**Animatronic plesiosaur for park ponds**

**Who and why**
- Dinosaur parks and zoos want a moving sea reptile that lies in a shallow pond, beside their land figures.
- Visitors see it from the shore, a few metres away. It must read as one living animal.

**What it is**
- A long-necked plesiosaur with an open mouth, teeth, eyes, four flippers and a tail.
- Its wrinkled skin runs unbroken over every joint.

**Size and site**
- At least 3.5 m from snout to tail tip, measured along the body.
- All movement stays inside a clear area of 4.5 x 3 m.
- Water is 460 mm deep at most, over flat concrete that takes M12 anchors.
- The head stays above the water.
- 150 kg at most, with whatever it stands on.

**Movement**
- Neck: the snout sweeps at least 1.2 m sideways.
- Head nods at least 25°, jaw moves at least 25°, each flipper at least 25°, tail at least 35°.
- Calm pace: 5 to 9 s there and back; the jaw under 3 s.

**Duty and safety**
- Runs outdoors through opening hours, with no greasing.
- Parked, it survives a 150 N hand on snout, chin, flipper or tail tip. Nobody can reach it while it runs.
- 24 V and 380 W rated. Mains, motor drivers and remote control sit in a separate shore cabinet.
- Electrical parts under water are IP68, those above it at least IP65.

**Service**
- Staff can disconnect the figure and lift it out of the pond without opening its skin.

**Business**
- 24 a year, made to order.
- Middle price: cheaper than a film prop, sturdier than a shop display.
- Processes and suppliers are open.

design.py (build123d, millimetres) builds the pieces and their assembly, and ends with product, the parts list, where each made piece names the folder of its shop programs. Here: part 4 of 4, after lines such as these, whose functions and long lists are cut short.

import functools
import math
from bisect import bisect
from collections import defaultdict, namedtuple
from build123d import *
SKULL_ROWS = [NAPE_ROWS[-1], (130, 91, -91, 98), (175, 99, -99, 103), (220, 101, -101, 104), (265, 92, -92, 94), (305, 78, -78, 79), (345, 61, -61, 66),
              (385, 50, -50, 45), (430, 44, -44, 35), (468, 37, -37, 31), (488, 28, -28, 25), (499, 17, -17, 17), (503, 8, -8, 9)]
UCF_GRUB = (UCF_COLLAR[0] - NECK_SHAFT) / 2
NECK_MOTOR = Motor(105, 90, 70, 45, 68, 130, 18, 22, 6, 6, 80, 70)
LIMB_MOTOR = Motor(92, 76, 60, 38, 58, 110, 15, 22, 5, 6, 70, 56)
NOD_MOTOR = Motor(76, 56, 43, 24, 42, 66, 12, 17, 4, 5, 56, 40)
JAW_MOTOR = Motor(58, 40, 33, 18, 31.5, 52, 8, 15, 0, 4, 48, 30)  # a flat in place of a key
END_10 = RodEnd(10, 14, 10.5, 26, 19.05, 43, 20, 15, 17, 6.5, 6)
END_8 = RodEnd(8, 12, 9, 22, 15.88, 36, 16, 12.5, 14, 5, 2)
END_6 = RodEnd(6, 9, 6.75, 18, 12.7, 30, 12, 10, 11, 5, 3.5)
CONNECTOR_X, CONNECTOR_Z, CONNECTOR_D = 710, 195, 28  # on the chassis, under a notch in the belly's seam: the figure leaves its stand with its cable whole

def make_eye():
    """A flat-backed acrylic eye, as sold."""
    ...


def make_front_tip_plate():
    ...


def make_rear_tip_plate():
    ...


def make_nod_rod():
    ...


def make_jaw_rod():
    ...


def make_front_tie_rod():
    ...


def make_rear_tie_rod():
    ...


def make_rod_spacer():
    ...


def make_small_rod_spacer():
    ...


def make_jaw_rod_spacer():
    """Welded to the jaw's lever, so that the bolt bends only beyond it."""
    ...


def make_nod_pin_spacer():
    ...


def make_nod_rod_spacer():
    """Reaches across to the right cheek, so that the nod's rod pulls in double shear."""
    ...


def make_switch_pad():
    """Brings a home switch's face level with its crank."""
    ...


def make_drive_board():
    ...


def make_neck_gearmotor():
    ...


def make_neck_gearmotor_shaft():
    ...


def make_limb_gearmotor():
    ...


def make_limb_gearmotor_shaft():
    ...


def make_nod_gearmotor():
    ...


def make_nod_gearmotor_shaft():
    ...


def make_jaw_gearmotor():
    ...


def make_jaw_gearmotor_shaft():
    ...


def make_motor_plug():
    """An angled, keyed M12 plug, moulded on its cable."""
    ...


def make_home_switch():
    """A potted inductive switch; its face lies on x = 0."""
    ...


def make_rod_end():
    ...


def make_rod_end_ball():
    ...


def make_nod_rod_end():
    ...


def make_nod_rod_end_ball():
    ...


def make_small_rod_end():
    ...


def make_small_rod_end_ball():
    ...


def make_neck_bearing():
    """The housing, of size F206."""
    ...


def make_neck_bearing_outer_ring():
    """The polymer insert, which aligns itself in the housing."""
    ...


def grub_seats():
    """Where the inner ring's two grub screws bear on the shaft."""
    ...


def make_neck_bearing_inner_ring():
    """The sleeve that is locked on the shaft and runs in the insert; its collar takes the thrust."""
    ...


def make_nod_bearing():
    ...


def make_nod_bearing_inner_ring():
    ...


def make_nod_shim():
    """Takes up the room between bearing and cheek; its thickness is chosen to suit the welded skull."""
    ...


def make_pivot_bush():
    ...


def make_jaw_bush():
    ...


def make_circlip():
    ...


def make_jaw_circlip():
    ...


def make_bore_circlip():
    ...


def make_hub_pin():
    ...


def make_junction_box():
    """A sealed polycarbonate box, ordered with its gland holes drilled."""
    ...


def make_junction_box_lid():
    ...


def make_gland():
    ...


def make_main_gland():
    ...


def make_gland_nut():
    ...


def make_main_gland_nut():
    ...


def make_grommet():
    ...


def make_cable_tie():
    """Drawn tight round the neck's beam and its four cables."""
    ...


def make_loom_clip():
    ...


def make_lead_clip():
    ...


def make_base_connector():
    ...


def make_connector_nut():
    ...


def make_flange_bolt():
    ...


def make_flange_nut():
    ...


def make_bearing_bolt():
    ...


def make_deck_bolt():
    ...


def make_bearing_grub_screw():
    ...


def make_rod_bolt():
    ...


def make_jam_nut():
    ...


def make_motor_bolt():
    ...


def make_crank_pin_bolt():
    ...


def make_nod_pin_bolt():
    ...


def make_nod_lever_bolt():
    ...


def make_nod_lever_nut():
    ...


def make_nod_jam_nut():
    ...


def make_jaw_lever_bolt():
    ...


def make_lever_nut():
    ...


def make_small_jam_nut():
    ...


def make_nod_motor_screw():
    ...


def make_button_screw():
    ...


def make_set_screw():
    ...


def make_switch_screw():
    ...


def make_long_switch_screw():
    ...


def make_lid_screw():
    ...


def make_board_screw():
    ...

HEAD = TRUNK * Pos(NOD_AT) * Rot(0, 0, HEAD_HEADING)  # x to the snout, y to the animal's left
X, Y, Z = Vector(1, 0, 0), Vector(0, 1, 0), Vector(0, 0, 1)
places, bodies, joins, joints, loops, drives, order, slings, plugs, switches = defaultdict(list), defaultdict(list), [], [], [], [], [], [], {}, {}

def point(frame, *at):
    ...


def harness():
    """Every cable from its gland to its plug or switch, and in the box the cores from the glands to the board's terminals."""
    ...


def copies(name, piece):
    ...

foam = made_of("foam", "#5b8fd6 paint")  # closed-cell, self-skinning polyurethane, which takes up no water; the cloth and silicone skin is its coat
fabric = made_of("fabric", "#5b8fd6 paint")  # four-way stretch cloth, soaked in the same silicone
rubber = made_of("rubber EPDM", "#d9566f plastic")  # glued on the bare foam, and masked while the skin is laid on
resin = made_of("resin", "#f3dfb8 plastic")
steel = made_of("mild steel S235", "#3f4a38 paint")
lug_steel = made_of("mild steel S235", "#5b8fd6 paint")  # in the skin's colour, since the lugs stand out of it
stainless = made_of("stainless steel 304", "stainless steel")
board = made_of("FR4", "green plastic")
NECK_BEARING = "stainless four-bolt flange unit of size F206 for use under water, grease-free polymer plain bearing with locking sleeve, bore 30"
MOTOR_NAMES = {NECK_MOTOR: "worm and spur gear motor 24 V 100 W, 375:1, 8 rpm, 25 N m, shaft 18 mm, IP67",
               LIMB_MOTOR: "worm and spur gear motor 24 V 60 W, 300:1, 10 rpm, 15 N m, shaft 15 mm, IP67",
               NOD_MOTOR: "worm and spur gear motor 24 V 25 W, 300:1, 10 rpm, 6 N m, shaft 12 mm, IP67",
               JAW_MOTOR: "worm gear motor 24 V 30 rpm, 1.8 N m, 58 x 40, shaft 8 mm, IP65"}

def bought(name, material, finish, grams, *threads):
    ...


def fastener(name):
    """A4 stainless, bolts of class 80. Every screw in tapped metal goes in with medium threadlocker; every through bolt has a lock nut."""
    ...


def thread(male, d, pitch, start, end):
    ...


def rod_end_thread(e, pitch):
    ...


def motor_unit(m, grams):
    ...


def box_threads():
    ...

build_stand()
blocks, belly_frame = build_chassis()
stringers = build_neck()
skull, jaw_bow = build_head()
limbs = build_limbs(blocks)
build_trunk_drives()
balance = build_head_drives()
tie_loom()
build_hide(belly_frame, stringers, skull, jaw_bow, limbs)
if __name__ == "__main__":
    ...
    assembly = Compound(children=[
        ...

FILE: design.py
        *copies("Nod rod", make_nod_rod()),  # Nod rod
        *copies("Jaw rod", make_jaw_rod()),  # Jaw rod
        *copies("Front tie rod", make_front_tie_rod()),  # Front tie rod
        *copies("Rear tie rod", make_rear_tie_rod()),  # Rear tie rod
        *copies("Rod spacer", make_rod_spacer()),  # Rod spacer
        *copies("Small rod spacer", make_small_rod_spacer()),  # Small rod spacer
        *copies("Jaw rod spacer", make_jaw_rod_spacer()),  # Jaw rod spacer
        *copies("Nod rod spacer", make_nod_rod_spacer()),  # Nod rod spacer
        *copies("Nod pin spacer", make_nod_pin_spacer()),  # Nod pin spacer
        *copies("Front tip plate", make_front_tip_plate()),  # Front tip plate
        *copies("Rear tip plate", make_rear_tip_plate()),  # Rear tip plate
        *copies("Switch pad", make_switch_pad()),  # Switch pad
        *copies("Drive board", make_drive_board()),  # Drive board
        *copies("Neck gearmotor", make_neck_gearmotor()),  # Neck gearmotor
        *copies("Neck gearmotor shaft", make_neck_gearmotor_shaft()),  # Neck gearmotor shaft
        *copies("Limb gearmotor", make_limb_gearmotor()),  # Limb gearmotor
        *copies("Limb gearmotor shaft", make_limb_gearmotor_shaft()),  # Limb gearmotor shaft
        *copies("Nod gearmotor", make_nod_gearmotor()),  # Nod gearmotor
        *copies("Nod gearmotor shaft", make_nod_gearmotor_shaft()),  # Nod gearmotor shaft
        *copies("Jaw gearmotor", make_jaw_gearmotor()),  # Jaw gearmotor
        *copies("Jaw gearmotor shaft", make_jaw_gearmotor_shaft()),  # Jaw gearmotor shaft
        *copies("Motor plug", make_motor_plug()),  # Motor plug
        *copies("Home switch", make_home_switch()),  # Home switch
        *copies("Rod end", make_rod_end()),  # Rod end
        *copies("Rod end ball", make_rod_end_ball()),  # Rod end ball
        *copies("Nod rod end", make_nod_rod_end()),  # Nod rod end
        *copies("Nod rod end ball", make_nod_rod_end_ball()),  # Nod rod end ball
        *copies("Small rod end", make_small_rod_end()),  # Small rod end
        *copies("Small rod end ball", make_small_rod_end_ball()),  # Small rod end ball
        *copies("Neck bearing", make_neck_bearing()),  # Neck bearing
        *copies("Neck bearing outer ring", make_neck_bearing_outer_ring()),  # Neck bearing outer ring
        *copies("Neck bearing inner ring", make_neck_bearing_inner_ring()),  # Neck bearing inner ring
        *copies("Nod bearing", make_nod_bearing()),  # Nod bearing
        *copies("Nod bearing inner ring", make_nod_bearing_inner_ring()),  # Nod bearing inner ring
        *copies("Nod shim", make_nod_shim()),  # Nod shim
        *copies("Pivot bush", make_pivot_bush()),  # Pivot bush
        *copies("Jaw bush", make_jaw_bush()),  # Jaw bush
        *copies("Circlip", make_circlip()),  # Circlip
        *copies("Bore circlip", make_bore_circlip()),  # Bore circlip
        *copies("Jaw circlip", make_jaw_circlip()),  # Jaw circlip
        *copies("Hub pin", make_hub_pin()),  # Hub pin
        *copies("Junction box", make_junction_box()),  # Junction box
        *copies("Junction box lid", make_junction_box_lid()),  # Junction box lid
        *copies("Gland", make_gland()),  # Gland
        *copies("Main gland", make_main_gland()),  # Main gland
        *copies("Gland nut", make_gland_nut()),  # Gland nut
        *copies("Main gland nut", make_main_gland_nut()),  # Main gland nut
        *copies("Grommet", make_grommet()),  # Grommet
        *copies("Cable tie", make_cable_tie()),  # Cable tie
        *copies("Loom clip", make_loom_clip()),  # Loom clip
        *copies("Lead clip", make_lead_clip()),  # Lead clip
        *copies("Base connector", make_base_connector()),  # Base connector
        *copies("Connector nut", make_connector_nut()),  # Connector nut
        *copies("Eye", make_eye()),  # Eye
        *copies("Flange bolt", make_flange_bolt()),  # Flange bolt
        *copies("Flange nut", make_flange_nut()),  # Flange nut
        *copies("Bearing bolt", make_bearing_bolt()),  # Bearing bolt
        *copies("Deck bolt", make_deck_bolt()),  # Deck bolt
        *copies("Bearing grub screw", make_bearing_grub_screw()),  # Bearing grub screw
        *copies("Rod bolt", make_rod_bolt()),  # Rod bolt
        *copies("Jam nut", make_jam_nut()),  # Jam nut
        *copies("Motor bolt", make_motor_bolt()),  # Motor bolt
        *copies("Crank pin bolt", make_crank_pin_bolt()),  # Crank pin bolt
        *copies("Nod pin bolt", make_nod_pin_bolt()),  # Nod pin bolt
        *copies("Nod lever bolt", make_nod_lever_bolt()),  # Nod lever bolt
        *copies("Nod lever nut", make_nod_lever_nut()),  # Nod lever nut
        *copies("Nod jam nut", make_nod_jam_nut()),  # Nod jam nut
        *copies("Jaw lever bolt", make_jaw_lever_bolt()),  # Jaw lever bolt
        *copies("Lever nut", make_lever_nut()),  # Lever nut
        *copies("Small jam nut", make_small_jam_nut()),  # Small jam nut
        *copies("Nod motor screw", make_nod_motor_screw()),  # Nod motor screw
        *copies("Button screw", make_button_screw()),  # Button screw
        *copies("Set screw", make_set_screw()),  # Set screw
        *copies("Switch screw", make_switch_screw()),  # Switch screw
        *copies("Long switch screw", make_long_switch_screw()),  # Long switch screw
        *copies("Lid screw", make_lid_screw()),  # Lid screw
        *copies("Board screw", make_board_screw()),  # Board screw
    ])

    product = {
        "name": "Animatronic plesiosaur",
        "yearly": 24,  # made to order; an estimate of two a month
        "pieces": {
            "Back right": foam("back_right"),
            "Throat hide": foam("throat_hide"),
            "Jaw hide": foam("jaw_hide"),
            "Throat sleeve": fabric("throat_sleeve"),
            "Nape sleeve": fabric("nape_sleeve"),
            "Head hide": foam("head_hide"),
            "Neck sleeve": fabric("neck_sleeve"),
            "Back left": foam("back_left"),
            "Front flipper hide A": foam("front_flipper_hide_a"),
            "Front flipper hide B": foam("front_flipper_hide_b"),
            "Front right sleeve": fabric("front_right_sleeve"),
            "Front left sleeve": fabric("front_left_sleeve"),
            "Neck upper hide": foam("neck_upper_hide"),
            "Belly right": foam("belly_right"),
            "Rear flipper hide A": foam("rear_flipper_hide_a"),
            "Rear flipper hide B": foam("rear_flipper_hide_b"),
            "Rear right sleeve": fabric("rear_right_sleeve"),
            "Rear left sleeve": fabric("rear_left_sleeve"),
            "Neck lower hide": foam("neck_lower_hide"),
            "Tail upper hide": foam("tail_upper_hide"),
            "Tail lower hide": foam("tail_lower_hide"),
            "Tail sleeve": fabric("tail_sleeve"),
            "Belly left": foam("belly_left"),
            "Palate": rubber("palate"),
            "Gum": rubber("gum"),
            "Tongue": rubber("tongue"),
            "Fang": resin("fang"),
            "Long tooth": resin("long_tooth"),
            "Tooth": resin("tooth"),
            "Small tooth": resin("small_tooth"),
            "Stand foot": steel("stand_foot"),
            "Stand post": steel("stand_post"),
            "Spine": steel("spine"),
            "Leg": steel("leg"),
            "Stand rail": steel("stand_rail"),
            "Stand bearer": steel("stand_bearer"),
            "Shoulder tube": steel("shoulder_tube"),
            "Hip tube": steel("hip_tube"),
            "Rump tube": steel("rump_tube"),
            "Neck post": steel("neck_post"),
            "Deck post": steel("deck_post"),
            "Floor pad": steel("floor_pad"),
            "Post flange": steel("post_flange"),
            "Connector bracket": steel("connector_bracket"),
            "Beam cap": steel("beam_cap"),
            "Tube cap": steel("tube_cap"),
            "Neck post cap": steel("neck_post_cap"),
            "Neck knee": steel("neck_knee"),
            "Sill": steel("sill"),
            "Nod floor": steel("nod_floor"),
            "Neck bearing plate": steel("neck_bearing_plate"),
            "Deck pad": steel("deck_pad"),
            "Front lifting lug": lug_steel("front_lifting_lug"),
            "Rear lifting lug": lug_steel("rear_lifting_lug"),
            "Neck lever": steel("neck_lever"),
            "Motor deck": steel("motor_deck"),
            "Nod plate": steel("nod_plate"),
            "Cheek plate left": steel("cheek_plate_left"),
            "Cheek plate right": steel("cheek_plate_right"),
            "Jaw lug": steel("jaw_lug"),
            "Jaw lever": steel("jaw_lever"),
            "Jaw tie": steel("jaw_tie"),
            "Pivot block": steel("pivot_block"),
            "Neck hub": steel("neck_hub"),
            "Trunk rib 1": steel("trunk_rib_1"),
            "Trunk rib 2": steel("trunk_rib_2"),
            "Trunk rib 3": steel("trunk_rib_3"),
            "Trunk rib 4": steel("trunk_rib_4"),
            "Trunk rib 5": steel("trunk_rib_5"),
            "Trunk rib 6": steel("trunk_rib_6"),
            "Trunk rib 7": steel("trunk_rib_7"),
            "Trunk arch 1": steel("trunk_arch_1"),
            "Trunk arch 2": steel("trunk_arch_2"),
            "Trunk arch 3": steel("trunk_arch_3"),
            "Trunk arch 4": steel("trunk_arch_4"),
            "Trunk arch 5": steel("trunk_arch_5"),
            "Trunk arch 6": steel("trunk_arch_6"),
            "Trunk arch 7": steel("trunk_arch_7"),
            "Trunk spoke 1": steel("trunk_spoke_1"),
            "Trunk spoke 2": steel("trunk_spoke_2"),
            "Trunk spoke 3": steel("trunk_spoke_3"),
            "Trunk spoke 4": steel("trunk_spoke_4"),
            "Trunk spoke 5": steel("trunk_spoke_5"),
            "Trunk spoke 6": steel("trunk_spoke_6"),
            "Trunk spoke 7": steel("trunk_spoke_7"),
            "Bilge stringer right": steel("bilge_stringer_right"),
            "Back stringer right": steel("back_stringer_right"),
            "Back stringer left": steel("back_stringer_left"),
            "Bilge stringer left": steel("bilge_stringer_left"),
            "Neck beam": steel("neck_beam"),
            "Neck hoop": steel("neck_hoop"),
            "Neck spoke": steel("neck_spoke"),
            "Spring bar": steel("spring_bar"),
            "Neck stringer left": steel("neck_stringer_left"),
            "Neck stringer top": steel("neck_stringer_top"),
            "Neck stringer right": steel("neck_stringer_right"),
            "Neck stringer bottom": steel("neck_stringer_bottom"),
            "Skull bow": steel("skull_bow"),
            "Jaw bow": steel("jaw_bow"),
            "Nod housing": steel("nod_housing"),
            "Jaw tube": steel("jaw_tube"),
            "Neck shaft": stainless("neck_shaft"),
            "Pivot shaft": stainless("pivot_shaft"),
            "Nod shaft": stainless("nod_shaft"),
            "Jaw pin": stainless("jaw_pin"),
            "Balance spring": stainless("balance_spring"),
            "Front root plate right": stainless("front_root_plate_right"),
            "Front root plate left": stainless("front_root_plate_left"),
            "Rear root plate right": stainless("rear_root_plate_right"),
            "Rear root plate left": stainless("rear_root_plate_left"),
            "Tail root plate": stainless("tail_root_plate"),
            "Front spar": stainless("front_spar"),
            "Front flipper bow": stainless("front_flipper_bow"),
            "Rear spar": stainless("rear_spar"),
            "Rear flipper bow": stainless("rear_flipper_bow"),
            "Tail spar": stainless("tail_spar"),
            "Tail hoop": stainless("tail_hoop"),
            "Tail spoke": stainless("tail_spoke"),
            "Neck crank": stainless("neck_crank"),
            "Flipper crank": stainless("flipper_crank"),
            "Tail crank": stainless("tail_crank"),
            "Nod crank": stainless("nod_crank"),
            "Jaw crank": stainless("jaw_crank"),
            "Neck rod": stainless("neck_rod"),
            "Front rod": stainless("front_rod"),
            "Rear rod": stainless("rear_rod"),
            "Tail rod": stainless("tail_rod"),
            "Nod rod": stainless("nod_rod"),
            "Jaw rod": stainless("jaw_rod"),
            "Front tie rod": stainless("front_tie_rod"),
            "Rear tie rod": stainless("rear_tie_rod"),
            "Rod spacer": stainless("rod_spacer"),
            "Small rod spacer": stainless("small_rod_spacer"),
            "Jaw rod spacer": steel("jaw_rod_spacer"),
            "Nod rod spacer": stainless("nod_rod_spacer"),
            "Nod pin spacer": stainless("nod_pin_spacer"),
            "Front tip plate": stainless("front_tip_plate"),
            "Rear tip plate": stainless("rear_tip_plate"),
            "Switch pad": stainless("switch_pad"),
            "Drive board": board("drive_board"),
            "Neck gearmotor": motor_unit(NECK_MOTOR, 3400),
            "Neck gearmotor shaft": bought(MOTOR_NAMES[NECK_MOTOR], "stainless steel 420", "stainless steel", 120),
            "Limb gearmotor": motor_unit(LIMB_MOTOR, 2200),
            "Limb gearmotor shaft": bought(MOTOR_NAMES[LIMB_MOTOR], "stainless steel 420", "stainless steel", 110),
            "Nod gearmotor": motor_unit(NOD_MOTOR, 900),
            "Nod gearmotor shaft": bought(MOTOR_NAMES[NOD_MOTOR], "stainless steel 420", "stainless steel", 50),
            "Jaw gearmotor": motor_unit(JAW_MOTOR, 390),
            "Jaw gearmotor shaft": bought(MOTOR_NAMES[JAW_MOTOR], "stainless steel 420", "stainless steel", 19),
            "Motor plug": bought("angled cable plug M12, T-coded, 63 V 12 A, IP68", "TPU", "black plastic", 18, thread(False, 12, 1, (0, 0, 0), (0, 0, 7.5))),
            "Home switch": bought("inductive proximity switch 30 x 10 x 12, 24 V PNP, range 4 mm on all metals, IP68", "PBT-GF30", "orange plastic", 14),
            "Rod end": bought("female rod end M10, stainless, PTFE-lined, right-hand, bore 10", "stainless steel 304", "stainless steel", 55, rod_end_thread(END_10, 1.5)),
            "Rod end ball": bought("female rod end M10, stainless, PTFE-lined, right-hand, bore 10", "stainless steel 420", "chrome", 17),
            "Nod rod end": bought("female rod end M8, stainless, PTFE-lined, right-hand, bore 8", "stainless steel 304", "stainless steel", 33, rod_end_thread(END_8, 1.25)),
            "Nod rod end ball": bought("female rod end M8, stainless, PTFE-lined, right-hand, bore 8", "stainless steel 420", "chrome", 10),
            "Small rod end": bought("female rod end M6, stainless, PTFE-lined, right-hand, bore 6", "stainless steel 304", "stainless steel", 20, rod_end_thread(END_6, 1)),
            "Small rod end ball": bought("female rod end M6, stainless, PTFE-lined, right-hand, bore 6", "stainless steel 420", "chrome", 5),
            "Neck bearing": bought(NECK_BEARING, "stainless steel 316", "stainless steel", 870),
            "Neck bearing outer ring": bought(NECK_BEARING, "acetal (POM)", "white plastic", 62),
            "Neck bearing inner ring": bought(NECK_BEARING, "stainless steel 316", "stainless steel", 140, *(thread(False, 6, 1, at.origin, at.offset(UCF_GRUB).origin) for at in grub_seats())),
            "Nod bearing": {"bought": "BEARING 6204"},
            "Nod bearing inner ring": {"bought": "BEARING 6204"},
            "Nod shim": bought("support washer DIN 988 20 x 28 x 2, stainless", "stainless steel 304", "stainless steel", 4.7),
            "Pivot bush": bought("flanged acetal bush for wet use, 20 x 23 x 21.5, flange 30", "acetal (POM)", "dark grey plastic", 3.8),
            "Jaw bush": bought("flanged acetal bush for wet use, 10 x 12 x 10, flange 18", "acetal (POM)", "dark grey plastic", 0.7),
            "Circlip": {**bought("shaft circlip DIN 471 20 x 1.2, groove 19 x 1.3", "stainless spring steel 301", "stainless steel", 1.3), "flexible": True},
            "Bore circlip": {**bought("bore circlip DIN 472 47 x 1.75, groove 49.5 x 1.85", "stainless spring steel 301", "stainless steel", 6.7), "flexible": True},
            "Jaw circlip": {**bought("shaft circlip DIN 471 10 x 1, groove 9.6 x 1.1", "stainless spring steel 301", "stainless steel", 0.4), "flexible": True},
            "Hub pin": bought("slotted spring pin ISO 8752 8 x 50, heavy duty", "stainless spring steel 301", "stainless steel", 12),

            "Junction box": bought("junction box 220 x 100 x 55 with gasketed lid, IP68", "PC", "light grey plastic", 190, *box_threads()),
            "Junction box lid": bought("junction box 220 x 100 x 55 with gasketed lid, IP68", "PC", "light grey plastic", 70),
            "Gland": bought("nylon gland M12 with sealing ring, seals 3.5 to 7 mm, IP68", "PA6", "black plastic", 4, thread(True, 12, 1.5, (0, 0, 0), (0, 0, -7))),
            "Main gland": bought("nylon gland M25 with sealing ring, seals 9 to 17 mm, IP68", "PA6", "black plastic", 20, thread(True, 25, 1.5, (0, 0, 0), (0, 0, -9))),
            "Gland nut": bought("gland locknut M12 x 1.5, nylon", "PA6", "black plastic", 1, thread(False, 12, 1.5, (0, 0, 0), (0, 0, 5))),
            "Main gland nut": bought("gland locknut M25 x 1.5, nylon", "PA6", "black plastic", 3, thread(False, 25, 1.5, (0, 0, 0), (0, 0, 6))),
            "Grommet": bought("open grommet, hole 50, bore 44, plate 5", "rubber EPDM", "black rubber", 9),
            "Cable tie": {**bought("weatherproof cable tie 4.8 x 200", "PA6", "black plastic", 1.3), "flexible": True},
            "Loom clip": bought("nylon P-clip for cables, bore 12.7, for M4", "PA6", "black plastic", 1.2),
            "Lead clip": bought("nylon P-clip for cables, bore 8.2, for M4", "PA6", "black plastic", 0.9),
            "Base connector": bought("submersible supply socket M28, 24 V, 12 x 13 A + 8 x 5 A, IP68", "PA6-GF30", "black plastic", 70, thread(True, CONNECTOR_D, 1.5, (0, 0, 0), (0, 0, -16))),
            "Connector nut": bought("panel nut M28 x 1.5, nylon", "PA6", "black plastic", 3, thread(False, CONNECTOR_D, 1.5, (0, 0, 0), (0, 0, 6))),
            "Eye": bought("acrylic reptile eye 28 mm, flat back", "acrylic", "#b9772e plastic", 4),
            "Flange bolt": fastener("ISO4017 M12x40"),
            "Flange nut": fastener("ISO7040 M12"),
            "Bearing bolt": fastener("ISO4017 M10x25"),
            "Deck bolt": fastener("ISO4017 M8x16"),
            "Bearing grub screw": fastener("ISO4026 M6x8"),
            "Rod bolt": fastener("ISO4017 M10x30"),
            "Jam nut": fastener("ISO4035 M10"),
            "Motor bolt": fastener("ISO4017 M6x16"),
            "Crank pin bolt": fastener("ISO4017 M6x20"),
            "Nod pin bolt": fastener("ISO4017 M8x25"),
            "Nod lever bolt": fastener("ISO4017 M8x80"),
            "Nod lever nut": fastener("ISO7040 M8"),
            "Nod jam nut": fastener("ISO4035 M8"),
            "Jaw lever bolt": fastener("ISO4017 M6x35"),
            "Lever nut": fastener("ISO7040 M6"),
            "Small jam nut": fastener("ISO4035 M6"),
            "Nod motor screw": fastener("ISO7380 M5x12"),
            "Button screw": fastener("ISO7380 M4x8"),
            "Set screw": fastener("ISO4026 M4x6"),
            "Switch screw": fastener("ISO4762 M3x10"),
            "Long switch screw": fastener("ISO4762 M3x16"),
            "Lid screw": fastener("ISO7380 M4x12"),
            "Board screw": fastener("ISO4762 M3x8"),
        },
        "bodies": bodies,
        "joins": joins,
        "joints": joints,  # no stops: each range is the stroke of a crank that turns all round
        "loops": loops,
        "drives": drives,
        "tools": [{"on": "Head hide-1", "at": point(HEAD, X * SKULL_ROWS[-1][0]), "payload_kg": 0}],  # the snout; the figure carries nothing
        "springs": [balance],
        "slings": slings,
        # Supply: the shore cabinet, which is left out, has an isolated 24 V, 800 W supply. Its motor rail (33 A, against 31.6 A with every drive at its peak) runs
        # through a contactor that the latching stop button and the switch on the fence's gate drop; its sensor rail is limited to 0.5 A. No fuse and no switching part is inside the figure.
        # Each motor has a reversing 15 A driver in the cabinet, which limits its current to the peak. After 0.2 s at that limit the driver backs the crank off and
        # stops until it is reset, so that a held jaw opens again. At the end of a show each crank stops at its home switch, the jaw's with the mouth open.
        # Only when all six HOME lines report this does the lock of the fence's gate open.
        # The main cable (12 x 1.5 + 8 x 0.5 mm2) brings a pair from each driver, the sensor rail and six HOME lines from the base connector to the board's 17.5 A terminals.
        # Driver        load             rated   limit   cable from the board   home switch (24 V, 10 mA; 3 x 0.25 mm2)
        # neck          neck gearmotor   4.8 A   9.6 A   2 x 1.5 mm2            "neck switch"
        # front, rear   limb gearmotor   3 A     6 A     2 x 1.5 mm2            "front switch", "rear switch"
        # tail          limb gearmotor   3 A     6 A     2 x 1.5 mm2            "tail switch"
        # nod           nod gearmotor    1.4 A   2.8 A   2 x 1 mm2              "nod switch"
        # jaw           jaw gearmotor    0.6 A   1.2 A   2 x 1 mm2              "jaw switch"
        "cables": harness(),
        "order": order,
        "show": [{"move": {"neck swing": 18, "head nod": -12, "jaw": -26, "front left flipper": 22, "rear left flipper": -18, "tail": -18}, "seconds": 1.6},
                 {"move": {"neck swing": 0, "head nod": 6, "jaw": 2, "front left flipper": -3, "rear left flipper": 7, "tail": 15}, "seconds": 1.7},
                 {"move": {"neck swing": -18, "head nod": 13, "jaw": -26, "front left flipper": 22, "rear left flipper": -18, "tail": -18}, "seconds": 1.7},
                 {"move": {"neck swing": 0, "head nod": 0, "jaw": 0, "front left flipper": 0, "rear left flipper": 0, "tail": 0}, "seconds": 1.6}],
        "spec": {"grams": 137000, "volts": 24, "watts": 380},
    }
